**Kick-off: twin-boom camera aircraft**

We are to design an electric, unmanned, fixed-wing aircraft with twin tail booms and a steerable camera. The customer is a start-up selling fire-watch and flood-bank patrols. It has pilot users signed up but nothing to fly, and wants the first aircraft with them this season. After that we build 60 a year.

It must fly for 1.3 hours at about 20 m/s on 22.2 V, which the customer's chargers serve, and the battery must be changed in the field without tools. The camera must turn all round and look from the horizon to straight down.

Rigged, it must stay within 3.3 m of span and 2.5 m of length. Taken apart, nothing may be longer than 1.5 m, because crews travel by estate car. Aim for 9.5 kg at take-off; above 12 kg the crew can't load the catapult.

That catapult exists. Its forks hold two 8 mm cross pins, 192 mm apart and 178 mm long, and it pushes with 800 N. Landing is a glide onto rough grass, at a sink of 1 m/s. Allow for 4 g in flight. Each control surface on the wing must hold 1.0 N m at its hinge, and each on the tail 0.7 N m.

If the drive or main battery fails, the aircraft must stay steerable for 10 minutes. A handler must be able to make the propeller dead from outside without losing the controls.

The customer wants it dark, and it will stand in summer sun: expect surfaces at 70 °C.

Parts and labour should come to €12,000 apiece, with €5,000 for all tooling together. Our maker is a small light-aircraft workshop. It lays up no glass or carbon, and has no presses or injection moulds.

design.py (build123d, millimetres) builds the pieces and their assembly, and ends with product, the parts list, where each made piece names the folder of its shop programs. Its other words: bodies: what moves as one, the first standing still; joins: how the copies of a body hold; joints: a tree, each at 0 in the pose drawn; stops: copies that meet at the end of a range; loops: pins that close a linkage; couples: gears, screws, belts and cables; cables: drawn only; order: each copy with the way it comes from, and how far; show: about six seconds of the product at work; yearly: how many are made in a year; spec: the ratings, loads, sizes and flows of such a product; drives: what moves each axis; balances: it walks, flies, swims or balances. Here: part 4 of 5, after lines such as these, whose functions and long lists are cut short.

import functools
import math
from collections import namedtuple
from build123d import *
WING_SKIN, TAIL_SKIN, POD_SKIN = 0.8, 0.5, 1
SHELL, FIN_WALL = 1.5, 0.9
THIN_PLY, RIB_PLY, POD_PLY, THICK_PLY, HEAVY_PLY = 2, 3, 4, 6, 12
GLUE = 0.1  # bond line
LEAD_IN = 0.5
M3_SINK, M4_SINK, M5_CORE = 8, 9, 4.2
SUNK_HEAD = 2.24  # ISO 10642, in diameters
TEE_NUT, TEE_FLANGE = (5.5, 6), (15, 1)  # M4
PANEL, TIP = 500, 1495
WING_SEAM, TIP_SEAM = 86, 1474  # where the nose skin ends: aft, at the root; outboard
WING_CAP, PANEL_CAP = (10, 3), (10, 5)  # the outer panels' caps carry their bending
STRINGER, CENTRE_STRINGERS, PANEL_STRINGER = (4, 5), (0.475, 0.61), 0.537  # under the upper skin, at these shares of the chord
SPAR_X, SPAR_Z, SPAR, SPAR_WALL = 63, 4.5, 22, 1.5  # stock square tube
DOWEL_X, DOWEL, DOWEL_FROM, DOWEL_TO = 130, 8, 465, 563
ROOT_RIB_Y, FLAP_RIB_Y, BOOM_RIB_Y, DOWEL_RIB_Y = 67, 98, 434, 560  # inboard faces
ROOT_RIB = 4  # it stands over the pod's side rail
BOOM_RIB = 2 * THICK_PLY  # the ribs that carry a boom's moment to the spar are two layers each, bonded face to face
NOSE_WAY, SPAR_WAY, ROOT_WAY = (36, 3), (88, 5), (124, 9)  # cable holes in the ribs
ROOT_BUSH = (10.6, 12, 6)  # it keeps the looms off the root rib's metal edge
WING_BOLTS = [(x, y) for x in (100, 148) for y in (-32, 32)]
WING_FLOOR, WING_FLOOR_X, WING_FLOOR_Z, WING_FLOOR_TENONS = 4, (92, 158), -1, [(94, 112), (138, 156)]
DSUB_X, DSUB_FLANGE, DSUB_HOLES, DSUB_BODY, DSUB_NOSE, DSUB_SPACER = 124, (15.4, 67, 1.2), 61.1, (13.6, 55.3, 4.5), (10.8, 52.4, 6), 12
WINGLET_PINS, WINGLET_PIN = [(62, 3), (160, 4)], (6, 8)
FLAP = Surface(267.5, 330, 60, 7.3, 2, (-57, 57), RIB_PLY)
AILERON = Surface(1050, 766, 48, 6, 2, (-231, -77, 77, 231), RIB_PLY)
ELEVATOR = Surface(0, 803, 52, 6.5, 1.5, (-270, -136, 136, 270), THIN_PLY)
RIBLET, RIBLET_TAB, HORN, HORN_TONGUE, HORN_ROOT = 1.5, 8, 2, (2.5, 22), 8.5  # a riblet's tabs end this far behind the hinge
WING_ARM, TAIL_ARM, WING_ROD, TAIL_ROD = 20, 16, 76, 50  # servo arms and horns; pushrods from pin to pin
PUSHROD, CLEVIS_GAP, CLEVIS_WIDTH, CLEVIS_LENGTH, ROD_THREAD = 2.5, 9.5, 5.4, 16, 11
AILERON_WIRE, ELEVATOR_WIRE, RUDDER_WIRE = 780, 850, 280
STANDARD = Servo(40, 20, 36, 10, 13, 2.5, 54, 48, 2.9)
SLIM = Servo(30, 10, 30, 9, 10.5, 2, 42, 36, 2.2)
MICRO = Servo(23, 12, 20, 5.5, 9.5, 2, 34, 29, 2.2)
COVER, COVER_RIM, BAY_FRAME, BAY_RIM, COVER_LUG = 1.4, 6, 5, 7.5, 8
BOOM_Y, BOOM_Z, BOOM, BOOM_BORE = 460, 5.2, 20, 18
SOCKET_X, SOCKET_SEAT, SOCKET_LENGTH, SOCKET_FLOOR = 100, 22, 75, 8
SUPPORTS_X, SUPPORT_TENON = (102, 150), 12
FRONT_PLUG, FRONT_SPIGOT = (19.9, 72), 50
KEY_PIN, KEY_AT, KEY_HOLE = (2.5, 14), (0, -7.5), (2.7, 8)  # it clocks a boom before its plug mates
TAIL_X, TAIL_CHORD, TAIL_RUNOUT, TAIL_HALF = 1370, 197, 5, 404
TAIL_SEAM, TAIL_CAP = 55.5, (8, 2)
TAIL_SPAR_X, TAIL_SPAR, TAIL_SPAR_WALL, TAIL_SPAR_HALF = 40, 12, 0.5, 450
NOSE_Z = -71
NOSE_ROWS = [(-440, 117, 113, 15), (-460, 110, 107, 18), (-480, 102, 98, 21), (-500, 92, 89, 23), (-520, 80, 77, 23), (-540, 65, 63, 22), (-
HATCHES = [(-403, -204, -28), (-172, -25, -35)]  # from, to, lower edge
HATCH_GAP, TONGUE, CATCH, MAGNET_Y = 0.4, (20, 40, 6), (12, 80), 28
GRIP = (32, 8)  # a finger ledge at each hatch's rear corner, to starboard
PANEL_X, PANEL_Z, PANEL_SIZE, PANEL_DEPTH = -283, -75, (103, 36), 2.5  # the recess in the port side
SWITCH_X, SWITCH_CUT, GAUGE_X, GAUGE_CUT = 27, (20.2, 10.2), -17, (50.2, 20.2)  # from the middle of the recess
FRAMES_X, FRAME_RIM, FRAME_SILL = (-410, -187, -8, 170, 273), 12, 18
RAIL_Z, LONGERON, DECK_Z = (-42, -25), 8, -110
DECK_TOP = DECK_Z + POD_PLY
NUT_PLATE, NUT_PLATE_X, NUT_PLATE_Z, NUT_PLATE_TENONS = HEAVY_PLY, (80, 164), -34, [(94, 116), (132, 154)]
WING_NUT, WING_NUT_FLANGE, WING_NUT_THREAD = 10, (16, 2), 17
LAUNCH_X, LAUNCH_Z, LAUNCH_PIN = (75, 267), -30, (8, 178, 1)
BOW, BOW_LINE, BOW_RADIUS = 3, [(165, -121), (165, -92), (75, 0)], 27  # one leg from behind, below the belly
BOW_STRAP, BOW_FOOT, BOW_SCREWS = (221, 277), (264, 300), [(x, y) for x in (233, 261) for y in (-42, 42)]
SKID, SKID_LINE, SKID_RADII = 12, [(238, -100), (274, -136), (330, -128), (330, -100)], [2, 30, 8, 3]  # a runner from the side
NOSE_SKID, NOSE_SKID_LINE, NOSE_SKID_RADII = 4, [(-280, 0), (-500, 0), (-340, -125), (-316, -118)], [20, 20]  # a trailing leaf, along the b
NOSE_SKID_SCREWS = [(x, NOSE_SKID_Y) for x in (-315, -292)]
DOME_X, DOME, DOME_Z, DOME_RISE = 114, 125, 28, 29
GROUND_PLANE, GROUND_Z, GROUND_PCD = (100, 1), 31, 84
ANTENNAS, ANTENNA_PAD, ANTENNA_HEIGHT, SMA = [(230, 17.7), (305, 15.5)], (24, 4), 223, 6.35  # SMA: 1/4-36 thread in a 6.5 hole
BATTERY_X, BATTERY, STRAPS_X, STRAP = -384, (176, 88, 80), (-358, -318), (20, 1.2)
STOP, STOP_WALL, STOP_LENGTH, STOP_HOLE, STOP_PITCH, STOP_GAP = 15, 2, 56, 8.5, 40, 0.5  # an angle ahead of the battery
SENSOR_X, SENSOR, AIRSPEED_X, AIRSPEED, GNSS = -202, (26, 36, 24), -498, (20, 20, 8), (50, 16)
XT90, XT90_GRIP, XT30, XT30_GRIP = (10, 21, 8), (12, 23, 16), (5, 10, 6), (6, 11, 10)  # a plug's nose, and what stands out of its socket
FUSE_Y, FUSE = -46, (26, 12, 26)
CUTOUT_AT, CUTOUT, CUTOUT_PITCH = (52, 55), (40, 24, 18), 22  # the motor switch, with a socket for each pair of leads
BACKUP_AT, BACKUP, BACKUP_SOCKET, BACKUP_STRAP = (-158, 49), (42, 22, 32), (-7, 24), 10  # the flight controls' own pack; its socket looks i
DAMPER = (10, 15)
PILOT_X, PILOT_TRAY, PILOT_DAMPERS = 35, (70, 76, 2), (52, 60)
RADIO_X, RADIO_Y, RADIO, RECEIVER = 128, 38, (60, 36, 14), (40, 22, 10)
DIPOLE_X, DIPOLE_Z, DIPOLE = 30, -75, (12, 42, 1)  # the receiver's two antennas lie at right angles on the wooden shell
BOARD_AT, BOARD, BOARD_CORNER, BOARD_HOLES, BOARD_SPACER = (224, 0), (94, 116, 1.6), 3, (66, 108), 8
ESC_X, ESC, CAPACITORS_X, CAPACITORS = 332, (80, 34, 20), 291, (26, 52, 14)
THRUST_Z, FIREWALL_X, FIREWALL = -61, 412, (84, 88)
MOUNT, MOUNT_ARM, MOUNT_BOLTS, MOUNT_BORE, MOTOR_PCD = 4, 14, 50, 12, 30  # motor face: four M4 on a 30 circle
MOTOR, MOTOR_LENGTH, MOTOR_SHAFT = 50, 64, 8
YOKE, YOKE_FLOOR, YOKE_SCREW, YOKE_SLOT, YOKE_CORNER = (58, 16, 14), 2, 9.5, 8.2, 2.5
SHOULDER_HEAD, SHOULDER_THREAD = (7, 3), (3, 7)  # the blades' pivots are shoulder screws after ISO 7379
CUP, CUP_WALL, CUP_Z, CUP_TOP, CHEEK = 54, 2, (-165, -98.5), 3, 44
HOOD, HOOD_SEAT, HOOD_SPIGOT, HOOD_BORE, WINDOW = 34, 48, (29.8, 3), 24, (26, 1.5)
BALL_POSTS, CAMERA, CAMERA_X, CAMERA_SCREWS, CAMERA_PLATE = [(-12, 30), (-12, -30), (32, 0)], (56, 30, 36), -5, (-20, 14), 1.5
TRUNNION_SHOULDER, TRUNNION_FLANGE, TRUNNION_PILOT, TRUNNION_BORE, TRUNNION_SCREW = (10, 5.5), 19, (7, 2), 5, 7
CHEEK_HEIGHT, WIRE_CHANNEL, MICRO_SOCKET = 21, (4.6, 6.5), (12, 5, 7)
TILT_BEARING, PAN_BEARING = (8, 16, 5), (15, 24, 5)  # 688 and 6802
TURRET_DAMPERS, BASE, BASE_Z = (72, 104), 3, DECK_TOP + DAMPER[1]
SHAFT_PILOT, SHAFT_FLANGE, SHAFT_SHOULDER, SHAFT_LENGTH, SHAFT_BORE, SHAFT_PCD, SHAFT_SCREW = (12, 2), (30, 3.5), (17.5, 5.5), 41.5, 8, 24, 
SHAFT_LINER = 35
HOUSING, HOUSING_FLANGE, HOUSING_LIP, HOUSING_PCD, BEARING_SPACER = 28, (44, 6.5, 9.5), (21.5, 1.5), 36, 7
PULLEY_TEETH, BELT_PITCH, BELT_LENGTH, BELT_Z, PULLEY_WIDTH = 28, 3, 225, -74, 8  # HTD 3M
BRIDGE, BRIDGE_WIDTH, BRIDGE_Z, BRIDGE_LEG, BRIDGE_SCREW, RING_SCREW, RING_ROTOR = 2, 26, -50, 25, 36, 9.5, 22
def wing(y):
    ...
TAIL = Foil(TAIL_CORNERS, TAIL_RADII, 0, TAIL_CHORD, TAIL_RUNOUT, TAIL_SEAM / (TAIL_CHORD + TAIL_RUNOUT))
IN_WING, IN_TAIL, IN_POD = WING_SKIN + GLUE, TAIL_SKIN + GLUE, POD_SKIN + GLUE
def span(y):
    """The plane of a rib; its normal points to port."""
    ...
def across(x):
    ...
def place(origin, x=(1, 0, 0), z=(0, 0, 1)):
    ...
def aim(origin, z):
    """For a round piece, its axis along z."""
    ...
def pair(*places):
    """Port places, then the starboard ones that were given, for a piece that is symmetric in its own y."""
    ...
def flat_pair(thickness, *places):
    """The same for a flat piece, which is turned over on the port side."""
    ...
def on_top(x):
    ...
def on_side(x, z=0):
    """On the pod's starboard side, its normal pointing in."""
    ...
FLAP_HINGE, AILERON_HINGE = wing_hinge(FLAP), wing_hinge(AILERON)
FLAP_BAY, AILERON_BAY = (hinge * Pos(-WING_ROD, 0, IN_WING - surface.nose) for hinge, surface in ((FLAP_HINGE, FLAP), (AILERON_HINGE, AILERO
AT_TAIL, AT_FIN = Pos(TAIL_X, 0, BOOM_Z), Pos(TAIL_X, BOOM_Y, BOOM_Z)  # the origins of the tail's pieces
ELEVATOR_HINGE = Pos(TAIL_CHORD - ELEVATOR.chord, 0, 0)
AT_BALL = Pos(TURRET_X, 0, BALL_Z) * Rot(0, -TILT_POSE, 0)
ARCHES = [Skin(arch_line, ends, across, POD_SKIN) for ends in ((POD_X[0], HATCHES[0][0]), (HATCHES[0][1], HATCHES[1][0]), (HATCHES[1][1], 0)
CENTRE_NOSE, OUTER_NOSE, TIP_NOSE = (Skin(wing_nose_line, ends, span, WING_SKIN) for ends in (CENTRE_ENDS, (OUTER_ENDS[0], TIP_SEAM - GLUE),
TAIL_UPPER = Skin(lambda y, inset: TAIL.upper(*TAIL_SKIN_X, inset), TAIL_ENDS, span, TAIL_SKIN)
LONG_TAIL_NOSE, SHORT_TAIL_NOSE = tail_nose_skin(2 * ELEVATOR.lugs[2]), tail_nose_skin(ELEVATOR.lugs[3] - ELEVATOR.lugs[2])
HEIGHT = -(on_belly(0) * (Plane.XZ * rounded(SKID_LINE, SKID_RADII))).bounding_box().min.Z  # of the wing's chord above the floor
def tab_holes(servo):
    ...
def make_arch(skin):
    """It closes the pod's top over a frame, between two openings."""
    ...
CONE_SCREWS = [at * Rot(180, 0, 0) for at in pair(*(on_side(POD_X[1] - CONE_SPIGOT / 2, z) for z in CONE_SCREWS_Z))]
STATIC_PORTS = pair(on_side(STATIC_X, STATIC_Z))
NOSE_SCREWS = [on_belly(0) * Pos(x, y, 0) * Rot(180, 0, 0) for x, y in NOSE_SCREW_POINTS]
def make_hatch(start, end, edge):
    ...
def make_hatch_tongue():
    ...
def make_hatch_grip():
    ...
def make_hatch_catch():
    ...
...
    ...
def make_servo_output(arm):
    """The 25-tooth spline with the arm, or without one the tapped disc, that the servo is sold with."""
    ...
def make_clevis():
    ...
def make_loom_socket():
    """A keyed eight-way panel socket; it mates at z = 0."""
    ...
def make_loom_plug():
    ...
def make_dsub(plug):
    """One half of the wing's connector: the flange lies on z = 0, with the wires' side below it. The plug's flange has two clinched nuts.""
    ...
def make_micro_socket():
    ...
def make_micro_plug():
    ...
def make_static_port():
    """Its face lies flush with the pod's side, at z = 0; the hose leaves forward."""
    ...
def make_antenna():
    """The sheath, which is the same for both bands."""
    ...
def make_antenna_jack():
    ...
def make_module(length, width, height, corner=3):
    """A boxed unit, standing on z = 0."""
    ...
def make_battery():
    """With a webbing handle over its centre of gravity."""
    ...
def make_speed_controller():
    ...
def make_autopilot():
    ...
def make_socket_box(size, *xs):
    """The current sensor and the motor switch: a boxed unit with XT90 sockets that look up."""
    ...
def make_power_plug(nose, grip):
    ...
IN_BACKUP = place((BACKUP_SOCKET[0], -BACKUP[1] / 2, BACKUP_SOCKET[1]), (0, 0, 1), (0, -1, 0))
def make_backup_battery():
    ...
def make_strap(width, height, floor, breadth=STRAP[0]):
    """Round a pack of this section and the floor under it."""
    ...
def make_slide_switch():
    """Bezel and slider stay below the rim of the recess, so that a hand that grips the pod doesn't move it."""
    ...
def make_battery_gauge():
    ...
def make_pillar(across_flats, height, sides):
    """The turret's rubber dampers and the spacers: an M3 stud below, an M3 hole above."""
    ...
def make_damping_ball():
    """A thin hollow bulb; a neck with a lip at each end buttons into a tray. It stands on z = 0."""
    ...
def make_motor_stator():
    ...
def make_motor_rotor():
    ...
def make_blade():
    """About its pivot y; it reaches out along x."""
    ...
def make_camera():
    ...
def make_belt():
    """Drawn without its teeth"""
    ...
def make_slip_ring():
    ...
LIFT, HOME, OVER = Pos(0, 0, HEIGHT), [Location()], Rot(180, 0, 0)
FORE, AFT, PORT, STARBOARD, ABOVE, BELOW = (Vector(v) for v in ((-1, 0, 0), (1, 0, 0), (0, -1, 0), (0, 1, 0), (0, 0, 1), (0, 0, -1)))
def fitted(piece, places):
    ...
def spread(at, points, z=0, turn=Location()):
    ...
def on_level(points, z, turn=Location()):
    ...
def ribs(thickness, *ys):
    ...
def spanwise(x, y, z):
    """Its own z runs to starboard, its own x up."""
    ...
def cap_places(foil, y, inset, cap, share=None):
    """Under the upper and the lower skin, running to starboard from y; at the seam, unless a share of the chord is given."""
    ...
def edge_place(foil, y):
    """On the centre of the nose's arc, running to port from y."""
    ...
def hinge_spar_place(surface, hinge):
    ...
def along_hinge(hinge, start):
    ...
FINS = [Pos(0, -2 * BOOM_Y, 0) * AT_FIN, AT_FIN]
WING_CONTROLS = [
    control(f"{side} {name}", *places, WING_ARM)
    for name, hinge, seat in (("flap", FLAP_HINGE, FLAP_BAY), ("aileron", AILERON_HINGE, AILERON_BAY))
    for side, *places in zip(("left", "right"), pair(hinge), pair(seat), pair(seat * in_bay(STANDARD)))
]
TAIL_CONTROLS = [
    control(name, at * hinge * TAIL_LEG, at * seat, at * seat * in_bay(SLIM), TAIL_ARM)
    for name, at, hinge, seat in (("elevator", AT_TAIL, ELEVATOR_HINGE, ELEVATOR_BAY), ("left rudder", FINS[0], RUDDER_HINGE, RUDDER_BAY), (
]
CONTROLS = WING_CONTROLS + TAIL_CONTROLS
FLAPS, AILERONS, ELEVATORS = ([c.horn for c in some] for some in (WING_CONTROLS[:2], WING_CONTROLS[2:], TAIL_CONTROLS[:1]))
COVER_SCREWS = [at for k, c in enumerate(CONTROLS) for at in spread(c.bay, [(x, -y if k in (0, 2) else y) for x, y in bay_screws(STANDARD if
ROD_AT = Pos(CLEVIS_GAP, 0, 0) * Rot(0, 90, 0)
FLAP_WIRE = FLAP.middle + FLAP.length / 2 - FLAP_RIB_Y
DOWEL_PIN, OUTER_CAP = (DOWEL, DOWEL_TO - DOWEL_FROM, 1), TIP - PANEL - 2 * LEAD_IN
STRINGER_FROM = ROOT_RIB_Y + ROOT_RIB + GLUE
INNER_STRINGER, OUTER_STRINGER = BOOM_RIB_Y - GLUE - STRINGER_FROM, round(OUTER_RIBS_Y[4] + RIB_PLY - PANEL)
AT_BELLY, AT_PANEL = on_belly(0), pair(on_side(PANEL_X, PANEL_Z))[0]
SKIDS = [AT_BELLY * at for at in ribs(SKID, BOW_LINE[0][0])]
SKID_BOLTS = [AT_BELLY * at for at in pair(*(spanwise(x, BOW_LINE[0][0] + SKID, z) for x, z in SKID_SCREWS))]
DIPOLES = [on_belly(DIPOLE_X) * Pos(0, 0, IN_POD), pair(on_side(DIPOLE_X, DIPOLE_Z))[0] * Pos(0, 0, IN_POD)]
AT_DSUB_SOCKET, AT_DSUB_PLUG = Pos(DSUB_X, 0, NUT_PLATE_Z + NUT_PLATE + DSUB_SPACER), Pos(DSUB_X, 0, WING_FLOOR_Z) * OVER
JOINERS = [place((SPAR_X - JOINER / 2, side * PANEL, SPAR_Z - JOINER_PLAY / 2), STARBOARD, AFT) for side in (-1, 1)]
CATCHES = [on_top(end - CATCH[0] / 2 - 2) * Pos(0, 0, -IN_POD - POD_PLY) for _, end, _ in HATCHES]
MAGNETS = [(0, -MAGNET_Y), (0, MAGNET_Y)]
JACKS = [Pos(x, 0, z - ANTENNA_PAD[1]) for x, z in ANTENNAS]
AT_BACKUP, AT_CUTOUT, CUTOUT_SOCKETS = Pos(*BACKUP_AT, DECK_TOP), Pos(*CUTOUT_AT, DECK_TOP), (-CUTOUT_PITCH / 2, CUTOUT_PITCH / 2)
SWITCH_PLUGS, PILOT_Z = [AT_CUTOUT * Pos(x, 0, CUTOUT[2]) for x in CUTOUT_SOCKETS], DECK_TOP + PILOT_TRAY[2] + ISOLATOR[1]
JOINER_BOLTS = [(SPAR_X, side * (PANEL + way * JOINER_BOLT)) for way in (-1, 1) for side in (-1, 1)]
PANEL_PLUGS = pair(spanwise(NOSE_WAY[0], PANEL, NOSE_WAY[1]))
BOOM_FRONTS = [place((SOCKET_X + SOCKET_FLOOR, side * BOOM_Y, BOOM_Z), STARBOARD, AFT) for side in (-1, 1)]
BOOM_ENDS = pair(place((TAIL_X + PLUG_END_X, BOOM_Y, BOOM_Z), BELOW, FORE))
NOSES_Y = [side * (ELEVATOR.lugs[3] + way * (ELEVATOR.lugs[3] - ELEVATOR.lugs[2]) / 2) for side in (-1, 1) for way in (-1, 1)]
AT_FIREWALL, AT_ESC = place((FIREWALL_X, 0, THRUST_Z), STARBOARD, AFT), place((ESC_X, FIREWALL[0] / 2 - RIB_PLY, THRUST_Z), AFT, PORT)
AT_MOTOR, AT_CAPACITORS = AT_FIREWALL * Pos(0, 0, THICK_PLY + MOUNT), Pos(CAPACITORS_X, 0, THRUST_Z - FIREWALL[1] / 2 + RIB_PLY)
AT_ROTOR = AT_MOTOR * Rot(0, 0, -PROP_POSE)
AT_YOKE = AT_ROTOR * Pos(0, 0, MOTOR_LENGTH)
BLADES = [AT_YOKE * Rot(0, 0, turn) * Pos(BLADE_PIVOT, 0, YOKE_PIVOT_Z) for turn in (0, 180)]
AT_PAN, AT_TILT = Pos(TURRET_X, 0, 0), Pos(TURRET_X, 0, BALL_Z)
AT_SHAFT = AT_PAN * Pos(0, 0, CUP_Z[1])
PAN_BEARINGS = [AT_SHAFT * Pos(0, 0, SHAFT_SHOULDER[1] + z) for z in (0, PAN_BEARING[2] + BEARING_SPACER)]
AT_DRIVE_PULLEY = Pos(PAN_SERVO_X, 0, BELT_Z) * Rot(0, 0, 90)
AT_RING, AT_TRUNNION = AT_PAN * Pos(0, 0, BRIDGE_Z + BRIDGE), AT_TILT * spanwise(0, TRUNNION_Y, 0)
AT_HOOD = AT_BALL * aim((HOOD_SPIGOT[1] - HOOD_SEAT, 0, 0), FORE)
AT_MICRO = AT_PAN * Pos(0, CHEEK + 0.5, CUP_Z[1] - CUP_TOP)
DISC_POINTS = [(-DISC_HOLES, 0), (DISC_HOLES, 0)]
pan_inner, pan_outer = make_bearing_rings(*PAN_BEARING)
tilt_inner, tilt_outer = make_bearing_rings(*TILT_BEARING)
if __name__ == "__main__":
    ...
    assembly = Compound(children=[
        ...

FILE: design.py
        *fitted(make_arch(ARCHES[0]), HOME),  # Front arch
        *fitted(make_arch(ARCHES[1]), HOME),  # Middle arch
        *fitted(make_arch(ARCHES[2]), HOME),  # Rear arch
        *fitted(make_nose_cap(), HOME),  # Nose cap
        *fitted(make_screw("TAPPING 2.2x6.5"), NOSE_SCREWS),  # Nose screw
        *fitted(make_pitot_tube(), [aim((NOSE_ROWS[-1][0], 0, NOSE_Z), AFT)]),  # Pitot tube
        *fitted(make_tail_cone(), HOME),  # Tail cone
        *fitted(make_screw("TAPPING 2.2x6.5"), CONE_SCREWS),  # Cone screw
        *fitted(make_hatch(*HATCHES[0]), HOME),  # Front hatch
        *fitted(make_hatch(*HATCHES[1]), HOME),  # Rear hatch
        *fitted(make_hatch_tongue(), [on_top(start + TONGUE[0] / 2 - TONGUE[2]) * Pos(0, 0, -IN_POD - POD_SKIN) for start, _, _ in HATCHES]),  # Hatch tongue
        *fitted(make_hatch_catch(), CATCHES),  # Hatch catch
        *fitted(make_hatch_grip(), [on_side(end - GRIP[0] / 2 - 5, edge + GRIP[1] / 2 + 1) * Pos(0, 0, -HATCH_GAP - GLUE - POD_PLY) for _, end, edge in HATCHES]),  # Hatch grip
        *fitted(make_hatch_ledge(), [at * Pos(0, 0, -POD_PLY) for at in CATCHES]),  # Hatch ledge
        *fitted(make_pin(6, 3, 0.2), [at for z in (0, -3) for catch in CATCHES for at in spread(catch, MAGNETS, z)]),  # Magnet
        *fitted(make_frame(1), [across(FRAMES_X[0]).location]),  # Nose frame
        *fitted(make_frame(2), [across(FRAMES_X[1]).location]),  # Hatch frame
        *fitted(make_frame(3), [across(FRAMES_X[2]).location]),  # Leading frame
        *fitted(make_frame(4), [across(FRAMES_X[3]).location]),  # Wing frame
        *fitted(make_frame(5), [across(FRAMES_X[4]).location]),  # Rear frame
        *fitted(make_side_rail(), flat_pair(POD_PLY, on_side(0) * Pos(0, 0, IN_POD))),  # Side rail
        *fitted(make_longeron(), flat_pair(LONGERON, on_side(0) * Pos(0, 0, IN_POD))),  # Longeron
        *fitted(make_battery_tray(), [Pos(0, 0, DECK_Z)]),  # Battery tray
        *fitted(make_turret_deck(), [Pos(0, 0, DECK_Z)]),  # Turret deck
        *fitted(make_avionics_floor(), [Pos(0, 0, DECK_Z)]),  # Avionics floor
        *fitted(make_nut_plate(), [Pos(0, 0, NUT_PLATE_Z)]),  # Nut plate
        *fitted(make_wing_socket(), on_level(WING_BOLTS, NUT_PLATE_Z - WING_NUT_FLANGE[1])),  # Wing socket
        *fitted(make_insert(3, 4), on_level(TURRET_FEET + BOARD_FEET + STOP_POINTS, DECK_TOP) + on_level(DSUB_FEET, NUT_PLATE_Z + NUT_PLATE)),  # Insert M3
        *fitted(make_pin(*LAUNCH_PIN), [spanwise(x, -LAUNCH_PIN[1] / 2, LAUNCH_Z) for x in LAUNCH_X]),  # Launch pin
        *fitted(make_skid_pad(), [AT_BELLY * Pos(0, 0, IN_POD)]),  # Skid pad
        *fitted(make_keel(), [AT_BELLY * Pos(0, 0, IN_POD)]),  # Keel
        *fitted(make_tee_nut(), spread(AT_BELLY, BOW_SCREWS + NOSE_SKID_SCREWS, IN_POD + HEAVY_PLY)),  # Tee nut
        *fitted(make_skid_bow(), [AT_BELLY]),  # Skid bow
        *fitted(make_screw("ISO7380 M4x16"), spread(AT_BELLY, BOW_SCREWS, -BOW, OVER)),  # Bow screw
        *fitted(make_skid(), SKIDS),  # Skid
        *fitted(make_screw("ISO7380 M4x25"), SKID_BOLTS),  # Skid screw
        *fitted(make_nut(4, 7, 3.2, 1.8), [at * Pos(0, 0, -SKID - BOW) * OVER for at in SKID_BOLTS]),  # Skid nut
        *fitted(make_nose_skid(), [AT_BELLY]),  # Nose skid
        *fitted(make_screw("ISO7380 M4x16"), spread(AT_BELLY, NOSE_SKID_SCREWS, -NOSE_SKID, OVER)),  # Nose skid screw
        *fitted(make_service_panel(), [AT_PANEL]),  # Service panel
        *fitted(make_slide_switch(), spread(AT_PANEL, [(SWITCH_X, 0)], PANEL_DEPTH, OVER)),  # Arming switch
        *fitted(make_battery_gauge(), spread(AT_PANEL, [(GAUGE_X, 0)], PANEL_DEPTH, OVER)),  # Battery gauge
        *fitted(make_battery(), [Pos(BATTERY_X, 0, DECK_TOP)]),  # Battery
        *fitted(make_strap(*BATTERY[1:], POD_PLY), [Pos(x, 0, DECK_TOP) for x in STRAPS_X]),  # Battery strap
        *fitted(make_battery_gate(), [across(GATE_X).location]),  # Battery gate
        *fitted(make_battery_backstop(), [across(BACKSTOP_X) * Pos(0, DECK_TOP)]),  # Battery backstop
        *fitted(make_battery_stop(), [place((STOP_X, -STOP_LENGTH / 2, DECK_TOP), FORE, STARBOARD)]),  # Battery stop
        *fitted(make_screw("ISO7380 M3x6"), on_level(STOP_POINTS, DECK_TOP + STOP_WALL)),  # Stop screw
        *fitted(make_module(*FUSE), [Pos(SENSOR_X, FUSE_Y, DECK_TOP)]),  # Branch fuse
        *fitted(make_socket_box(SENSOR, 0), [Pos(SENSOR_X, 0, DECK_TOP)]),  # Current sensor
        *fitted(make_power_plug(XT90, XT90_GRIP), [Pos(SENSOR_X, 0, DECK_TOP + SENSOR[2])]),  # Battery plug
        *fitted(make_socket_box(CUTOUT, *CUTOUT_SOCKETS), [AT_CUTOUT]),  # Motor switch
        *fitted(make_power_plug(XT90, XT90_GRIP), SWITCH_PLUGS),  # Switch plug
        *fitted(make_backup_battery(), [AT_BACKUP]),  # Backup battery
        *fitted(make_strap(BACKUP[0], BACKUP[2], POD_PLY, BACKUP_STRAP), [AT_BACKUP * Rot(0, 0, 90)]),  # Backup strap
        *fitted(make_power_plug(XT30, XT30_GRIP), [AT_BACKUP * IN_BACKUP]),  # Backup plug
        *fitted(make_module(*AIRSPEED), [Pos(AIRSPEED_X, 0, DECK_TOP)]),  # Airspeed sensor
        *fitted(make_static_port(), STATIC_PORTS),  # Static port
        *fitted(make_pillar(*DAMPER, 0), on_level(TURRET_FEET, DECK_TOP)),  # Damper
        *fitted(make_pillar(5.5, BOARD_SPACER, 6), on_level(BOARD_FEET, DECK_TOP)),  # Board spacer
        *fitted(make_pillar(5, DSUB_SPACER, 6), on_level(DSUB_FEET, NUT_PLATE_Z + NUT_PLATE)),  # Connector spacer
        *fitted(make_dsub(False), [AT_DSUB_SOCKET]),  # Pod connector
        *fitted(make_screw("ISO7380 M3x6"), on_level(TURRET_FEET, BASE_Z + BASE) + on_level(BOARD_FEET, DECK_TOP + BOARD_SPACER + BOARD[2]) + on_level(DSUB_FEET, AT_DSUB_SOCKET.position.Z + DSUB_FLANGE[2])),  # Pillar screw
        *fitted(make_autopilot_tray(), [Pos(PILOT_X, 0, z) for z in (DECK_TOP, PILOT_Z)]),  # Autopilot tray
        *fitted(make_damping_ball(), on_level(PILOT_FEET, DECK_TOP + PILOT_TRAY[2])),  # Damping ball
        *fitted(make_autopilot(), [Pos(PILOT_X, 0, PILOT_Z + PILOT_TRAY[2])]),  # Autopilot
        *fitted(make_module(*RADIO), [Pos(RADIO_X, -RADIO_Y, DECK_TOP)]),  # Telemetry radio
        *fitted(make_module(*RADIO), [Pos(RADIO_X, RADIO_Y, DECK_TOP)]),  # Video transmitter
        *fitted(make_module(*RECEIVER), [Pos(RADIO_X, 0, DECK_TOP)]),  # Receiver
        *fitted(make_strip(*DIPOLE), DIPOLES),  # Receiver antenna
        *fitted(make_power_board(), [Pos(*BOARD_AT, DECK_TOP + BOARD_SPACER)]),  # Power board
        *fitted(make_speed_controller(), [AT_ESC]),  # Speed controller
        *fitted(make_strap(*ESC[1:], RIB_PLY), [AT_ESC]),  # Controller strap
        *fitted(make_module(*CAPACITORS), [AT_CAPACITORS]),  # Capacitor pack
        *fitted(make_antenna_jack(), JACKS),  # Antenna jack
        *fitted(make_antenna(), [JACKS[0] * Pos(0, 0, ANTENNA_PAD[1])]),  # Telemetry antenna
        *fitted(make_antenna(), [JACKS[1] * Pos(0, 0, ANTENNA_PAD[1])]),  # Video antenna
        *fitted(make_box_side(), [Pos(0, 0, THRUST_Z) * at for at in ribs(RIB_PLY, FIREWALL[0] / 2 - RIB_PLY)]),  # Motor box side
        *fitted(make_box_lid(), [Pos(0, 0, THRUST_Z + z) for z in (-FIREWALL[1] / 2, FIREWALL[1] / 2 - RIB_PLY)]),  # Motor box lid
        *fitted(make_firewall(), [AT_FIREWALL]),  # Firewall
        *fitted(make_insert(4, 6), spread(AT_FIREWALL, MOUNT_HOLES, THICK_PLY)),  # Insert M4
        *fitted(make_motor_mount(), [AT_MOTOR * OVER]),  # Motor mount
        *fitted(make_screw("ISO4762 M4x10"), spread(AT_MOTOR, MOUNT_HOLES)),  # Mount screw
        *fitted(make_screw("ISO10642 M4x10"), spread(AT_MOTOR, MOTOR_HOLES, -MOUNT, OVER)),  # Motor screw
        *fitted(make_motor_stator(), [AT_MOTOR]),  # Motor stator

        *fitted(make_motor_rotor(), [AT_ROTOR]),  # Motor rotor
        *fitted(make_propeller_yoke(), [AT_YOKE]),  # Propeller yoke
        *fitted(make_screw("ISO4762 M3x20"), spread(AT_YOKE, [(-YOKE_SCREW, 0), (YOKE_SCREW, 0)], YOKE[2])),  # Yoke screw
        *fitted(make_blade(), BLADES),  # Propeller blade
        *fitted(make_shoulder_screw(), [at * spanwise(0, YOKE[1] / 2, 0) for at in BLADES]),  # Blade screw
        *fitted(make_nut(3, 5.5, 2.4, 1.6), [at * span(-YOKE[1] / 2).location for at in BLADES]),  # Blade nut
        *fitted(make_centre_spar(), [spanwise(SPAR_X, -PANEL, SPAR_Z)]),  # Centre spar
        *fitted(make_root_rib(), ribs(ROOT_RIB, ROOT_RIB_Y)),  # Root rib
        *fitted(make_ring(*ROOT_BUSH), pair(spanwise(ROOT_WAY[0], ROOT_RIB_Y + (ROOT_RIB - ROOT_BUSH[2]) / 2, ROOT_WAY[1]))),  # Cable bush
        *fitted(make_wing_floor(), [Pos(0, 0, WING_FLOOR_Z)]),  # Wing floor
        *fitted(make_dsub(True), [AT_DSUB_PLUG]),  # Wing connector
        *fitted(make_screw("ISO4762 M3x8"), on_level(DSUB_FEET, WING_FLOOR_Z + WING_FLOOR)),  # Connector screw
        *fitted(make_centre_rib(False), ribs(RIB_PLY, FLAP_RIB_Y)),  # Flap end rib
        *fitted(make_centre_rib(True), ribs(RIB_PLY, *(FLAP.middle + s - RIB_PLY / 2 for s in FLAP.lugs))),  # Flap hinge rib
        *fitted(make_boom_rib(False), ribs(THICK_PLY, BOOM_RIB_Y, BOOM_RIB_Y + THICK_PLY)),  # Inner boom rib
        *fitted(make_boom_rib(True), ribs(THICK_PLY, PANEL - BOOM_RIB, PANEL - THICK_PLY)),  # Outer boom rib
        *fitted(make_socket_support(), flat_pair(POD_PLY, *(across(x) * Pos(BOOM_Y, BOOM_Z) for x in SUPPORTS_X))),  # Socket support
        *fitted(make_boom_socket(), [at * Pos(0, 0, -SOCKET_FLOOR) for at in BOOM_FRONTS]),  # Boom socket
        *fitted(make_pin(*KEY_PIN, 0.25), [at * Pos(*KEY_AT, -SOCKET_FLOOR) for at in BOOM_FRONTS]),  # Key pin
        *fitted(make_flap_spar(), flat_pair(RIB_PLY, hinge_spar_place(FLAP, FLAP_HINGE))),  # Flap spar
        *fitted(make_strip(*WING_CAP, 2 * PANEL), [Pos(0, -PANEL, 0) * at for at in cap_places(wing, 0, IN_WING, WING_CAP)]),  # Centre spar cap
        *fitted(make_strip(*STRINGER, INNER_STRINGER), pair(*(cap_places(wing, STRINGER_FROM, IN_WING, STRINGER, share)[0] for share in CENTRE_STRINGERS))),  # Centre stringer
        *fitted(make_leading_edge(*CENTRE_EDGE), [edge_place(wing, PANEL - GLUE)]),  # Centre leading edge
        *fitted(make_skin(CENTRE_NOSE), HOME),  # Centre nose skin
        *fitted(make_centre_lower_nose(), HOME),  # Centre lower nose
        *fitted(make_centre_upper_skin(), HOME),  # Centre upper skin
        *fitted(make_centre_lower_skin(), [CENTRE_UNDERSIDE]),  # Centre lower skin
        *fitted(make_front_fairing(), HOME),  # Front fairing
        *fitted(make_rear_fairing(), HOME),  # Rear fairing
        *fitted(make_ring(5.3, 10, 1), on_level(WING_BOLTS, WING_FLOOR_Z + WING_FLOOR)),  # Wing washer
        *fitted(make_screw("ISO4762 M5x20"), on_level(WING_BOLTS, WING_FLOOR_Z + WING_FLOOR + 1)),  # Wing bolt
        *fitted(make_dome_ring(), HOME),  # Dome ring
        *fitted(make_insert(3, 6), [at * Pos(0, 0, -SHELL - 3 * GLUE) for at in DOME_SCREWS]),  # Dome insert
        *fitted(make_dome(), HOME),  # Dome
        *fitted(make_screw("ISO7380 M3x8"), DOME_SCREWS),  # Dome screw
        *fitted(make_ground_plane(), [Pos(DOME_X, 0, GROUND_Z)]),  # Ground plane
        *fitted(make_pin(*GNSS, 2), [Pos(DOME_X, 0, GROUND_Z + GROUND_PLANE[1])]),  # Satellite receiver
        *fitted(make_screw("TAPPING 2.2x6.5"), spread(Pos(DOME_X, 0, 0), GROUND_HOLES, GROUND_Z, OVER)),  # Ground plane screw
        *fitted(make_joiner(), JOINERS),  # Joiner
        *fitted(make_screw("ISO7380 M4x10"), on_level(JOINER_BOLTS, SPAR_Z - SPAR / 2, OVER)),  # Joiner bolt
        *fitted(make_joiner_sleeve(), pair(spanwise(SPAR_X, PANEL, SPAR_Z))),  # Joiner sleeve
        *fitted(make_pin(*DOWEL_PIN), pair(spanwise(DOWEL_X, DOWEL_FROM, BOOM_Z))),  # Wing dowel
        *fitted(make_spar_web(), flat_pair(RIB_PLY, AT_WEB)),  # Spar web
        *fitted(make_outer_rib(1), ribs(THICK_PLY, OUTER_RIBS_Y[0])),  # Panel rib A
        *fitted(make_outer_rib(2), ribs(RIB_PLY, OUTER_RIBS_Y[1])),  # Panel rib B
        *fitted(make_outer_rib(3), ribs(RIB_PLY, OUTER_RIBS_Y[2])),  # Panel rib C
        *fitted(make_outer_rib(4), ribs(RIB_PLY, OUTER_RIBS_Y[3])),  # Panel rib D
        *fitted(make_outer_rib(5), ribs(RIB_PLY, OUTER_RIBS_Y[4])),  # Panel rib E
        *fitted(make_outer_rib(6), ribs(RIB_PLY, OUTER_RIBS_Y[5])),  # Panel rib F
        *fitted(make_outer_rib(7), ribs(RIB_PLY, OUTER_RIBS_Y[6])),  # Panel rib G
        *fitted(make_outer_rib(8), ribs(RIB_PLY, OUTER_RIBS_Y[7])),  # Panel rib H
        *fitted(make_outer_rib(9), ribs(RIB_PLY, OUTER_RIBS_Y[8])),  # Panel rib J
        *fitted(make_tip_riblet(), ribs(RIB_PLY, TIP_SEAM - RIB_PLY / 2)),  # Tip riblet
        *fitted(make_strip(*PANEL_CAP, OUTER_CAP), pair(*cap_places(wing, PANEL + LEAD_IN, IN_WING, PANEL_CAP))),  # Panel spar cap
        *fitted(make_strip(*STRINGER, OUTER_STRINGER), pair(cap_places(wing, PANEL + LEAD_IN, IN_WING, STRINGER, PANEL_STRINGER)[0])),  # Panel stringer
        *fitted(make_aileron_spar(), flat_pair(RIB_PLY, hinge_spar_place(AILERON, AILERON_HINGE))),  # Aileron spar
        *fitted(make_leading_edge(*OUTER_EDGE), [edge_place(wing, y - LEAD_IN / 2) for y in (-PANEL, TIP)]),  # Panel leading edge
        *fitted(make_left_lower_nose(), HOME),  # Left lower nose
        *fitted(make_right_lower_nose(), HOME),  # Right lower nose
        *fitted(make_left_nose_skin(), HOME),  # Left nose skin
        *fitted(make_right_nose_skin(), HOME),  # Right nose skin
        *fitted(make_left_tip_nose(), HOME),  # Left tip nose
        *fitted(make_right_tip_nose(), HOME),  # Right tip nose
        *fitted(make_left_upper_skin(), HOME),  # Left upper skin
        *fitted(make_right_upper_skin(), HOME),  # Right upper skin
        *fitted(make_outer_lower_skin(), flat_pair(WING_SKIN, OUTER_UNDERSIDE)),  # Panel lower skin
        *fitted(make_pin(*WINGLET_PIN, 0), pair(*(spanwise(x, TIP + RIB_PLY - WINGLET_PIN[1], z) for x, z in WINGLET_PINS))),  # Winglet pin
        *fitted(make_winglet(), ribs(RIB_PLY, TIP)),  # Winglet
        *fitted(make_tip_cap(), ribs(THIN_PLY, TIP + RIB_PLY)),  # Tip cap
        *fitted(make_ring(BOOM_BORE, BOOM, BOOM_X[1] - BOOM_X[0]), [at * Pos(0, 0, FRONT_PLUG[1]) for at in BOOM_FRONTS]),  # Boom
        *fitted(make_front_ferrule(), BOOM_FRONTS),  # Front ferrule
        *fitted(make_tail_ferrule(), BOOM_ENDS),  # Tail ferrule
        *fitted(make_tail_socket(), BOOM_ENDS),  # Tail socket
        *fitted(make_screw("ISO10642 M3x6"), [at * across((BOOM - M3_SINK + SUNK_HEAD * 3) / 2).location * Pos(0, TAIL_LOCK) for at in BOOM_ENDS]),  # Tail screw
        *fitted(make_loom_socket(), PANEL_PLUGS + BOOM_FRONTS + BOOM_ENDS),  # Loom socket
        *fitted(make_loom_plug(), PANEL_PLUGS + BOOM_FRONTS + BOOM_ENDS),  # Loom plug
        *fitted(make_tail_spar(), [AT_TAIL * spanwise(TAIL_SPAR_X, -TAIL_SPAR_HALF, 0)]),  # Tail spar
        *fitted(make_tail_rib(), [AT_TAIL * span(y + THIN_PLY / 2).location for y in ELEVATOR.lugs]),  # Tail rib
        *fitted(make_servo_rib(), [AT_TAIL * span(y + RIB_PLY / 2).location for y in SERVO_RIBS_Y]),  # Servo rib
        *fitted(make_strip(*TAIL_CAP, 2 * TAIL_INSIDE), [AT_TAIL * at for at in cap_places(lambda y: TAIL, -TAIL_INSIDE, IN_TAIL, TAIL_CAP)]),  # Tail spar cap
        *fitted(make_elevator_spar(), [AT_TAIL * hinge_spar_place(ELEVATOR, ELEVATOR_HINGE)]),  # Elevator spar
        *fitted(make_skin(TAIL_UPPER), [AT_TAIL]),  # Tail upper skin
        *fitted(make_tail_lower_skin(), [AT_TAIL]),  # Tail lower skin
        *fitted(make_leading_edge(*TAIL_EDGE), [AT_TAIL * edge_place(lambda y: TAIL, TAIL_HALF - GLUE)]),  # Tail leading edge
        *fitted(make_skin(LONG_TAIL_NOSE), [AT_TAIL, AT_TAIL * OVER]),  # Long tail nose
        *fitted(make_skin(SHORT_TAIL_NOSE), [at * Pos(0, y, 0) for at in (AT_TAIL, AT_TAIL * OVER) for y in NOSES_Y]),  # Short tail nose
        *fitted(make_fin(-1), FINS[:1]),  # Left fin
        *fitted(make_fin(1), FINS[1:]),  # Right fin
        *fitted(make_fin_nose(1), FINS),  # Lower fin nose
        *fitted(make_fin_nose(2), FINS),  # Middle fin nose
        *fitted(make_fin_nose(3), FINS),  # Upper fin nose
        *fitted(make_surface(FLAP), FLAPS),  # Flap
        *fitted(make_surface(AILERON), AILERONS),  # Aileron
        *fitted(make_surface(ELEVATOR), ELEVATORS),  # Elevator
        *fitted(make_rudder(), FINS),  # Rudder
        *fitted(make_riblet(FLAP), [hinge * at for hinge in FLAPS for at in riblet_places(FLAP)]),  # Flap riblet
        *fitted(make_riblet(AILERON), [hinge * at for hinge in AILERONS for at in riblet_places(AILERON)]),  # Aileron riblet
        *fitted(make_riblet(ELEVATOR), [hinge * at for hinge in ELEVATORS for at in riblet_places(ELEVATOR)]),  # Elevator riblet
        *fitted(make_pin(FLAP.wire, FLAP_WIRE, 0.2), pair(along_hinge(FLAP_HINGE, FLAP_RIB_Y - FLAP.middle))),  # Flap hinge wire
        *fitted(make_pin(AILERON.wire, AILERON_WIRE, 0.2), pair(along_hinge(AILERON_HINGE, -AILERON_WIRE / 2))),  # Aileron hinge wire
        *fitted(make_pin(ELEVATOR.wire, ELEVATOR_WIRE, 0.2), [along_hinge(ELEVATORS[0], -ELEVATOR_WIRE / 2)]),  # Elevator hinge wire
        *fitted(make_pin(ELEVATOR.wire, RUDDER_WIRE, 0.2), [at * RUDDER_WIRE_AT for at in FINS]),  # Rudder hinge wire
        *fitted(make_horn(WING_ARM), [c.horn * span(HORN / 2).location for c in WING_CONTROLS]),  # Wing horn
        *fitted(make_horn(TAIL_ARM), [c.horn * span(HORN / 2).location for c in TAIL_CONTROLS]),  # Tail horn
        *fitted(make_servo_frame(STANDARD), flat_pair(BAY_FRAME, FLAP_BAY) + flat_pair(BAY_FRAME, AILERON_BAY)),  # Wing servo frame
        *fitted(make_servo_frame(SLIM), [TAIL_CONTROLS[0].bay]),  # Tail servo frame
        *fitted(make_left_servo_cover(), [c.bay for c in WING_CONTROLS[::2]]),  # Left servo cover
        *fitted(make_servo_cover(STANDARD), [c.bay for c in WING_CONTROLS[1::2]]),  # Right servo cover
        *fitted(make_servo_cover(SLIM), [c.bay for c in TAIL_CONTROLS]),  # Tail servo cover
        *fitted(make_screw("TAPPING 2.2x6.5"), COVER_SCREWS),  # Cover screw
        *fitted(make_servo(STANDARD), [c.servo for c in WING_CONTROLS]),  # Wing servo
        *fitted(make_servo(SLIM), [c.servo for c in TAIL_CONTROLS]),  # Tail servo
        *fitted(make_servo_output(WING_ARM), [c.arm for c in WING_CONTROLS]),  # Wing servo arm
        *fitted(make_servo_output(TAIL_ARM), [c.arm for c in TAIL_CONTROLS]),  # Tail servo arm
        *fitted(make_screw("TAPPING 2.9x9.5"), [at for c in WING_CONTROLS for at in spread(c.servo, tab_holes(STANDARD), -STANDARD.tab_at)]),  # Wing servo screw
        *fitted(make_screw("TAPPING 2.2x6.5"), [at for c in TAIL_CONTROLS for at in spread(c.servo, tab_holes(SLIM), -SLIM.tab_at)]),  # Tail servo screw
        *fitted(make_pin(PUSHROD, WING_ROD - 2 * CLEVIS_GAP, 0.2), [c.clevises[0] * ROD_AT for c in WING_CONTROLS]),  # Wing pushrod
        *fitted(make_pin(PUSHROD, TAIL_ROD - 2 * CLEVIS_GAP, 0.2), [c.clevises[0] * ROD_AT for c in TAIL_CONTROLS]),  # Tail pushrod
        *fitted(make_clevis(), [at for c in CONTROLS for at in c.clevises]),  # Clevis
        *fitted(make_nut(PUSHROD, 5, 2), [at * ROD_AT * Pos(0, 0, CLEVIS_LENGTH - CLEVIS_GAP) for c in CONTROLS for at in c.clevises]),  # Rod nut
        *fitted(make_screw("ISO7045 M2x8"), [at * Pos(0, 0, CLEVIS_WIDTH / 2) for c in CONTROLS for at in c.clevises]),  # Clevis screw
        *fitted(make_nut(2, 4, 1.6, 0.6), [at * OVER * Pos(0, 0, CLEVIS_WIDTH / 2) for c in CONTROLS for at in c.clevises]),  # Clevis nut
        *fitted(make_turret_collar(), [AT_PAN]),  # Turret collar
        *fitted(make_turret_base(), [AT_PAN * Pos(0, 0, BASE_Z)]),  # Turret base
        *fitted(make_pan_housing(), [PAN_BEARINGS[0] * Pos(0, 0, -HOUSING_LIP[1])]),  # Pan housing
        *fitted(make_screw("ISO7380 M3x6"), spread(AT_PAN, HOUSING_HOLES, BASE_Z, OVER)),  # Housing screw
        *fitted(pan_outer, PAN_BEARINGS),  # Pan bearing outer ring
        *fitted(pan_inner, PAN_BEARINGS),  # Pan bearing inner ring
        *fitted(make_bearing_spacer(), [PAN_BEARINGS[0] * Pos(0, 0, PAN_BEARING[2])]),  # Bearing spacer
        *fitted(make_pan_shaft(), [AT_SHAFT]),  # Pan shaft
        *fitted(make_ring(SHAFT_BORE - 2, SHAFT_BORE - GLUE, SHAFT_LINER), [AT_SHAFT * Pos(0, 0, -SHAFT_PILOT[1])]),  # Cable sleeve
        *fitted(make_pan_pulley(), [AT_PAN * Pos(0, 0, BELT_Z)]),  # Pan pulley
        *fitted(make_screw("ISO7380 M3x6"), [AT_SHAFT * aim((PULLEY_FLAT, 0, SHAFT_SCREW), AFT)]),  # Pulley screw
        *fitted(make_servo(STANDARD), [AT_PAN * PAN_SERVO_AT]),  # Pan servo
        *fitted(make_servo_output(0), [AT_PAN * PAN_SERVO_AT]),  # Pan servo disc
        *fitted(make_screw("ISO7380 M3x10"), spread(AT_PAN, PAN_TABS, BASE_Z - STANDARD.tab, OVER)),  # Tension screw
        *fitted(make_tension_plate(), [AT_PAN * PAN_SERVO_AT * Pos(0, 0, BASE - STANDARD.tab_at)]),  # Tension plate
        *fitted(make_drive_pulley(), [AT_DRIVE_PULLEY]),  # Drive pulley
        *fitted(make_screw("ISO7045 M2x6"), spread(AT_DRIVE_PULLEY, DISC_POINTS, 1) + spread(AT_TILT * span(-DISC_SEAT).location, DISC_POINTS)),  # Disc screw
        *fitted(make_belt(), [AT_PAN * Pos(0, 0, BELT_Z + 1)]),  # Belt
        *fitted(make_slip_ring_bridge(), [AT_PAN * Pos(0, 0, BASE_Z + BASE)]),  # Slip ring bridge
        *fitted(make_screw("ISO7380 M3x5"), spread(AT_PAN, BASE_TAPPED, BASE_Z + BASE + BRIDGE)),  # Bridge screw
        *fitted(make_slip_ring(), [AT_RING]),  # Slip ring
        *fitted(make_pin(SHAFT_BORE - GLUE, RING_ROTOR, 0.3), [AT_RING * Pos(0, 0, 8 - GLUE - RING_ROTOR)]),  # Slip ring rotor
        *fitted(make_screw("ISO7045 M2x4"), spread(AT_RING, [(-RING_SCREW, 0), (RING_SCREW, 0)], 2)),  # Ring screw
        *fitted(make_turret_yoke(), [AT_PAN]),  # Turret yoke
        *fitted(make_screw("ISO7380 M3x6"), spread(AT_SHAFT, SHAFT_HOLES, -CUP_TOP, OVER)),  # Shaft screw
        *fitted(make_trunnion(), [AT_TRUNNION]),  # Trunnion
        *fitted(make_ring(3.9, TRUNNION_BORE - GLUE, TRUNNION_LENGTH), [AT_TRUNNION]),  # Trunnion sleeve
        *fitted(make_screw("ISO7045 M2x6"), spread(AT_TRUNNION, TRUNNION_HOLES, DISC_SEAT - TRUNNION_Y)),  # Trunnion screw
        *fitted(make_micro_socket(), [AT_MICRO]),  # Yoke socket
        *fitted(make_micro_plug(), [AT_MICRO * Pos(0, 0, -MICRO_SOCKET[2])]),  # Ball plug
        *fitted(tilt_outer, [AT_TRUNNION]),  # Tilt bearing outer ring
        *fitted(tilt_inner, [AT_TRUNNION]),  # Tilt bearing inner ring
        *fitted(make_ball_shell(), [AT_BALL]),  # Ball shell
        *fitted(make_ball_cap(), [AT_BALL]),  # Ball cap
        *fitted(make_screw("TAPPING 2.2x13"), [AT_BALL * spanwise(x, CAP_SCREW_Y, z) for x, z in BALL_POSTS]),  # Cap screw
        *fitted(make_servo(MICRO), [AT_BALL * TILT_SERVO_AT]),  # Tilt servo
        *fitted(make_servo_output(0), [AT_TILT * TILT_SERVO_AT]),  # Tilt servo disc
        *fitted(make_screw("TAPPING 2.2x6.5"), spread(AT_BALL * TILT_SERVO_AT, tab_holes(MICRO), -MICRO.tab_at - MICRO.tab, OVER)),  # Tilt servo screw
        *fitted(make_camera(), [AT_BALL]),  # Camera
        *fitted(make_camera_plate(), [AT_BALL * span(PLATE_Y[1]).location]),  # Camera plate
        *fitted(make_screw("ISO7045 M2x4"), [AT_BALL * spanwise(x, PLATE_Y[1], 0) for x in CAMERA_SCREWS]),  # Camera screw
        *fitted(make_lens_hood(), [AT_HOOD]),  # Lens hood
        *fitted(make_pin(WINDOW[0] - 2 * GLUE, WINDOW[1], 0), [AT_HOOD * Pos(0, 0, HOOD_LENGTH - WINDOW[1] - 1)]),  # Window
    ])


# ================================================================ the product
CHARCOAL, BROWN, GREY = "#262626", "#5e3f12", "#555555"
AL_6061, AL_7075, STAINLESS = "aluminium 6061-T6", "aluminium 7075-T6", "stainless steel 304"
PANEL_RIBS = [f"Panel rib {letter}" for letter in "ABCDEFGHJ"]
FRAMES = ["Nose frame", "Hatch frame", "Leading frame", "Wing frame", "Rear frame"]
POD_SIDES, BELLIES, POD_ARCHES = ["Left pod side", "Right pod side"], ["Front belly", "Rear belly"], ["Front arch", "Middle arch", "Rear arch"]
FIN_NOSES = ["Lower fin nose", "Middle fin nose", "Upper fin nose"]


def made(material, finish, *names):
    return {name: {"folder": name.lower().replace(" ", "_"), "material": material, "finish": finish} for name in names}


def standard(size, *names):
    return {name: {"bought": size} for name in names}


def unit(name, finish, material, grams, *threads):
    return {"bought": name, "finish": finish, "material": material, "grams": grams, **({"threads": list(threads)} if threads else {})}


def thread(d, pitch, start, end, male=False):
    return {"male": male, "d": d, "pitch": pitch, "from": list(start), "to": list(end)}


def pillar_threads(height):
    return thread(3, 0.5, (0, 0, 0), (0, 0, -4), True), thread(3, 0.5, (0, 0, height), (0, 0, height - 6))

def servo_unit(name, sold_as, grams, output):
    holes = [thread(2, 0.4, (x, y, 1), (x, y, -1)) for x, y in DISC_POINTS] if output == "disc" else []
    return {name: unit(sold_as, "black plastic", "PA6-GF30", grams - 3), f"{name} {output}": unit(sold_as, "aluminium", AL_6061, 3, *holes)}


MOTOR_NAME, RING_NAME = "brushless outrunner motor 22.2 V 1400 W 400 rpm/V", "capsule slip ring 12 ways 2 A"
PIECES = {
    **made("plywood", f"{CHARCOAL} paint", *POD_SIDES, *BELLIES, "Centre nose skin", "Centre upper skin", "Centre lower skin", "Left nose skin", "Right nose skin", "Left upper skin", "Right upper skin", "Panel lower skin"),
    **made("plywood", f"{CHARCOAL} paint", "Centre lower nose", "Left lower nose", "Right lower nose", "Left tip nose", "Right tip nose", "Tail upper skin", "Tail lower skin", "Long tail nose", "Short tail nose"),
    **made("plywood", f"{BROWN} paint", "Hatch grip"),
    **made("ASA", f"{CHARCOAL} paint", *POD_ARCHES),
    **made("ASA", f"{CHARCOAL} plastic", "Wing servo frame", "Tail servo frame"),
    **made("ASA", f"{BROWN} plastic", "Front hatch", "Rear hatch", "Flap", "Aileron", "Elevator"),
    # The tail's thin dark pieces reach 70 C in the sun: they are printed in high-temperature resin, which deflects only at 230 C
    **made("resin", f"{CHARCOAL} paint", "Left fin", "Right fin", *FIN_NOSES, "Tail servo cover"),
    **made("resin", f"{BROWN} paint", "Rudder"),
    # The other printed pieces are of tough resin
    **made("resin", f"{CHARCOAL} paint", "Nose cap", "Tail cone", "Service panel", "Front fairing", "Rear fairing", "Left servo cover", "Right servo cover"),
    **made("resin", f"{GREY} paint", "Turret collar", "Turret yoke", "Ball shell", "Ball cap"),
    **made("resin", "black paint", "Dome"),
    **made("resin", "black plastic", "Dome ring", "Pan pulley", "Drive pulley"),
    **made("plywood", "plywood", *FRAMES, "Hatch catch", "Hatch ledge", "Side rail", "Battery tray", "Turret deck", "Avionics floor", "Nut plate", "Skid pad", "Keel", "Firewall"),
    **made("plywood", "plywood", "Battery gate", "Battery backstop", "Motor box side", "Motor box lid", "Tip riblet", "Servo rib"),
    **made("plywood", "plywood", "Flap end rib", "Flap hinge rib", "Inner boom rib", "Outer boom rib", "Flap spar", "Spar web", *PANEL_RIBS, "Aileron spar", "Tail rib", "Elevator spar"),
    **made("plywood", f"{CHARCOAL} paint", "Winglet", "Tip cap"),
    **made("spruce", "spruce", "Longeron", "Centre spar cap", "Panel spar cap", "Tail spar cap", "Centre stringer", "Panel stringer"),
    **made("spruce", f"{CHARCOAL} paint", "Pod corner", "Centre leading edge", "Panel leading edge", "Tail leading edge"),
    **made("beech", "beech", "Winglet pin"),
    **made("phenolic laminate", f"{BROWN} plastic", "Flap riblet", "Aileron riblet", "Elevator riblet", "Wing horn", "Tail horn", "Autopilot tray", "Hatch tongue"),
    **made("acetal (POM)", f"{CHARCOAL} plastic", "Skid"),
    **made("alloy steel 42CrMo4", f"{CHARCOAL} paint", "Nose skid"),
    **made(AL_7075, "black anodised", "Skid bow"),
    **made(AL_7075, "aluminium", "Tail spar", "Wing dowel", "Launch pin", "Propeller yoke"),
    **made(AL_6061, "aluminium", "Wing socket", "Boom socket", "Front ferrule", "Motor mount", "Ground plane", "Turret base", "Tension plate", "Pan housing", "Bearing spacer", "Pan shaft", "Trunnion", "Camera plate"),
    **made(AL_6061, "aluminium", "Centre spar", "Joiner", "Joiner sleeve", "Root rib", "Wing floor", "Socket support", "Battery stop"),
    **made(AL_6061, "black anodised", "Tail ferrule", "Tail socket", "Lens hood"),
    **made("aluminium 5052-H32", "aluminium", "Slip ring bridge"),
    **made(STAINLESS, "stainless steel", "Flap hinge wire", "Aileron hinge wire", "Elevator hinge wire", "Rudder hinge wire", "Wing pushrod", "Tail pushrod"),
    **made("brass C260", "brass", "Pitot tube"),
    **made("FR4", "green plastic", "Power board"),
    # Machine screws without a lock nut go in with thread locker; wing and joiner bolts and dome and tail screws, which come out in the field, have a nylon patch. All are listed plain
    **standard("TAPPING 2.2x6.5", "Cover screw", "Nose screw", "Cone screw", "Ground plane screw", "Tail servo screw", "Tilt servo screw"),
    **standard("TAPPING 2.2x13", "Cap screw"),
    **standard("TAPPING 2.9x9.5", "Wing servo screw"),
    **standard("ISO7045 M2x4", "Ring screw", "Camera screw"),
    **standard("ISO7045 M2x6", "Disc screw", "Trunnion screw"),
    **standard("ISO7045 M2x8", "Clevis screw"),
    **standard("ISO7380 M3x5", "Bridge screw"),
    **standard("ISO7380 M3x6", "Pillar screw", "Shaft screw", "Stop screw", "Housing screw", "Pulley screw"),
    **standard("ISO7380 M3x8", "Dome screw"),
    **standard("ISO7380 M3x10", "Tension screw"),
    **standard("ISO7380 M4x10", "Joiner bolt"),
    **standard("ISO7380 M4x16", "Bow screw", "Nose skid screw"),
    **standard("ISO7380 M4x25", "Skid screw"),
    **standard("ISO4762 M3x8", "Connector screw"),
    **standard("ISO4762 M3x20", "Yoke screw"),
    **standard("ISO4762 M4x10", "Mount screw"),
    **standard("ISO4762 M5x20", "Wing bolt"),
    **standard("ISO10642 M3x6", "Tail screw"),
    **standard("ISO10642 M4x10", "Motor screw"),
    **standard("ISO10511 M2", "Clevis nut"),
    **standard("ISO10511 M3", "Blade nut"),
    **standard("ISO4032 M2.5", "Rod nut"),
    **standard("ISO10511 M4", "Skid nut"),
    **standard("ISO2338 2.5x14", "Key pin"),
    **standard("ISO7089 M5", "Wing washer"),
    **standard("INSERT M3x4", "Insert M3"),
    **standard("INSERT M3x6", "Dome insert"),
    **standard("INSERT M4x6", "Insert M4"),
    **standard("MAGNET 6x3", "Magnet"),
    **standard("BEARING 6802", "Pan bearing outer ring", "Pan bearing inner ring"),
    **standard("BEARING 688", "Tilt bearing outer ring", "Tilt bearing inner ring"),
    **servo_unit("Wing servo", "digital servo 8 V 1.5 N m, metal gears, sealed", 55, "arm"),
    **servo_unit("Tail servo", "slim digital servo 8 V 1.1 N m, metal gears, sealed", 28, "arm"),
    **servo_unit("Pan servo", "360 degree digital servo 8 V 1.5 N m with magnetic encoder", 55, "disc"),
    **servo_unit("Tilt servo", "micro digital servo 8 V 0.3 N m, 180 degrees", 20, "disc"),
    "Motor stator": unit(MOTOR_NAME, "dark grey paint", AL_6061, 170, *(thread(4, 0.7, (x, y, 0), (x, y, 8)) for x, y in MOTOR_HOLES)),
    "Motor rotor": unit(MOTOR_NAME, "black paint", AL_6061, 130, *(thread(3, 0.5, (x, 0, MOTOR_LENGTH), (x, 0, MOTOR_LENGTH - 9)) for x in (-YOKE_SCREW, YOKE_SCREW))),
    "Propeller blade": unit("folding pusher blade 16 x 8 inch, root 8 wide, bore 4", "black plastic", "PA6-GF30", 18),
    "Blade screw": unit("shoulder screw 4 x 16 with M3 thread, class 12.9, ground", "blackened steel", "alloy steel 42CrMo4", 2.8, thread(SHOULDER_THREAD[0], 0.5, (0, 0, -YOKE[1]), (0, 0, -YOKE[1] - SHOULDER_THREAD[1]), True)),
    "Boom": unit("carbon fibre tube 20 x 18, cut to length", f"{BROWN} paint", "carbon fibre", 110),
    "Battery": unit("lithium battery pack 6S 22.2 V 25 Ah with protection, thermistor and handle", "#20406a plastic", "PVC", 2800),  # built to this size by its supplier
    "Battery plug": unit("XT90 anti-spark plug 90 A", "yellow plastic", "PA6", 9),
    "Current sensor": unit("current sensor 100 A with XT90 socket", "black plastic", "ABS", 22),
    "Motor switch": unit("solid-state power switch 30 V 100 A with soft start, 80 A fuse and two XT90 sockets", "aluminium", AL_6061, 35),
    "Switch plug": unit("XT90 plug 90 A", "yellow plastic", "PA6", 8),  # one has pins and the other sleeves, so that they can't be swapped; drawn alike
    "Backup battery": unit("lithium battery pack 4S 14.8 V 0.45 Ah 30 A with protection, balancer, thermistor and XT30 socket", "#20406a plastic", "PVC", 55),
    "Backup plug": unit("XT30 plug 15 A", "yellow plastic", "PA6", 1),
    "Arming switch": unit("sealed slide switch 30 V 1 A with detents and a flush slider", "black plastic", "PA6", 3),
    "Branch fuse": unit("blade fuse 15 A 32 V in an inline holder", "black plastic", "PA6", 6),
    "Speed controller": unit("brushless speed controller 34 V 100 A with brake", "aluminium", AL_6061, 80),
    "Capacitor pack": unit("low-ESR capacitor pack 4 x 470 uF 50 V", "black plastic", "PVC", 22),
    "Autopilot": unit("autopilot 5 V 2.5 W with inertial sensors and barometer", "#d05a14 plastic", "ABS", 55),
    "Telemetry radio": unit("telemetry radio 900 MHz 5 V 2 W", "aluminium", AL_6061, 30),
    "Video transmitter": unit("video transmitter 5.8 GHz 12 V 4 W", "aluminium", AL_6061, 35),
    "Receiver": unit("control receiver 2.4 GHz 5 V 0.5 W", "black plastic", "ABS", 10),
    "Satellite receiver": unit("satellite receiver with compass 5 V 0.5 W", "white plastic", "ABS", 32),
    "Receiver antenna": unit("adhesive dipole antenna 2.4 GHz", "black plastic", "PET", 1),
    "Airspeed sensor": unit("air data sensor 5 V for pitot and static pressure", "black plastic", "ABS", 4),
    "Static port": unit("flush static port with elbow for 3 mm hose", "black plastic", "PA6", 0.4),
    "Battery gauge": unit("panel battery gauge 60 V", "black plastic", "ABS", 10),
    "Camera": unit("zoom camera block 12 V 3 W with serial control", "black paint", AL_6061, 95, *(thread(2, 0.4, (x, CAMERA[1] / 2, 0), (x, CAMERA[1] / 2 - 4, 0)) for x in CAMERA_SCREWS)),
    "Window": unit("glass window 25.8 x 1.5", "clear", "glass", 2),
    "Telemetry antenna": unit("sleeve dipole antenna 900 MHz 2 dBi with SMA plug", "black plastic", "ABS", 24, thread(SMA, 0.7, (0, 0, 0), (0, 0, 7.5))),
    "Video antenna": unit("collinear antenna 5.8 GHz 6 dBi with SMA plug", "black plastic", "ABS", 24, thread(SMA, 0.7, (0, 0, 0), (0, 0, 7.5))),
    "Antenna jack": unit("SMA bulkhead jack", "brass", "brass C360", 3, thread(SMA, 0.7, (0, 0, ANTENNA_PAD[1] - 1), (0, 0, 10), True)),
    "Slip ring": unit(RING_NAME, "black plastic", "ABS", 8),
    "Slip ring rotor": unit(RING_NAME, "black plastic", "ABS", 2),
    "Cable sleeve": unit("nylon sleeve 7.9 x 6", "white plastic", "PA6", 0.8),
    "Cable bush": unit("nylon cable bush 12 x 10.6", "white plastic", "PA6", 0.2),
    "Trunnion sleeve": unit("nylon sleeve 4.9 x 3.9", "white plastic", "PA6", 0.08),
    "Yoke socket": unit("keyed miniature socket, 8 ways 2 A", "white plastic", "PA6", 0.4),
    "Ball plug": unit("keyed miniature plug, 8 ways 2 A", "white plastic", "PA6", 0.3),
    "Belt": unit("toothed belt HTD 225-3M-6", "black rubber", "rubber", 3),
    "Damper": unit("rubber mount 10 x 15, M3 stud and hole", "black rubber", "rubber", 3, *pillar_threads(DAMPER[1])),
    "Damping ball": unit("hollow silicone damping ball 18 x 13, 30 Shore A", "black rubber", "silicone", 0.8),
    "Board spacer": unit("nylon spacer M3 x 8, stud and hole", "white plastic", "PA6", 0.3, *pillar_threads(BOARD_SPACER)),
    "Connector spacer": unit("brass spacer M3 x 12, 5 across flats, stud and hole", "brass", "brass C360", 2.5, *pillar_threads(DSUB_SPACER)),
    "Pod connector": unit("D-sub socket 43W2, 41 contacts 5 A and 2 coaxial, float mounted", "zinc steel", "steel DC01", 16),
    "Wing connector": unit("D-sub plug 43W2, 41 contacts 5 A and 2 coaxial, with M3 nuts", "zinc steel", "steel DC01", 15, *(thread(3, 0.5, (0, y, 0), (0, y, 4)) for _, y in DSUB_FEET)),
    "Tee nut": unit("pronged tee nut M4 x 6", "zinc steel", "steel DC01", 2, thread(4, 0.7, (0, 0, -TEE_NUT[1]), (0, 0, TEE_FLANGE[1]))),
    "Battery strap": unit("hook-and-loop strap 20 x 400", "black fabric", "fabric", 6),
    "Backup strap": unit("hook-and-loop strap 10 x 200", "black fabric", "fabric", 2),
    "Controller strap": unit("hook-and-loop strap 20 x 160", "black fabric", "fabric", 3),
    "Clevis": unit("clevis M2.5 for an M2 pin", "aluminium", AL_6061, 0.7, thread(PUSHROD, 0.45, (CLEVIS_LENGTH, 0, 0), (CLEVIS_GAP - 1, 0, 0))),
    "Loom socket": unit("keyed circular socket, 8 ways 3 A", "black plastic", "PA6", 1),
    "Loom plug": unit("keyed circular plug, 8 ways 3 A", "black plastic", "PA6", 1.5),
}


def one(*names):
    return [f"{name}-1" for name in names]


def nth(name, *numbers):
    return [f"{name}-{k}" for k in numbers]


def batch(name, count, k=0):
    """The k-th run of so many copies."""
    return nth(name, *range(k * count + 1, (k + 1) * count + 1))


def world(at):
    return [round(v, 3) for v in (at.position if isinstance(at, Location) else Vector(at)) + ABOVE * HEIGHT]


def way(v):
    return [round(c, 5) for c in Vector(v).normalized()]


JOINS, BODIES, JOINTS, LOOPS, DRIVES = [], {"airframe": []}, [], [], []


def join(copies, others, how="glue"):
    """Each of the copies with each of the others."""
    JOINS.extend([a, b, how] for a in copies for b in others)


def join_each(copies, others, how="glue"):
    JOINS.extend([a, b, how] for a, b in zip(copies, others))


def put(copies, side=None, travel=40, **more):
    return {"put": copies, **({"from": way(side), "travel": travel} if side else {}), **more}


def group(name, *steps):
    return {"group": name, "steps": list(steps)}


def hinge(name, on, moves, at, axis, limits=None, **more):
    JOINTS.append({"name": name, "type": "hinge", "on": on, "moves": moves, "at": world(at), "axis": way(axis), **({"range": list(limits)} if limits else {}), **more})


def drive(joint, by, rated, peak, speed):
    DRIVES.append({"joint": joint, "by": by, "rated": rated, "peak": peak, "speed": speed})
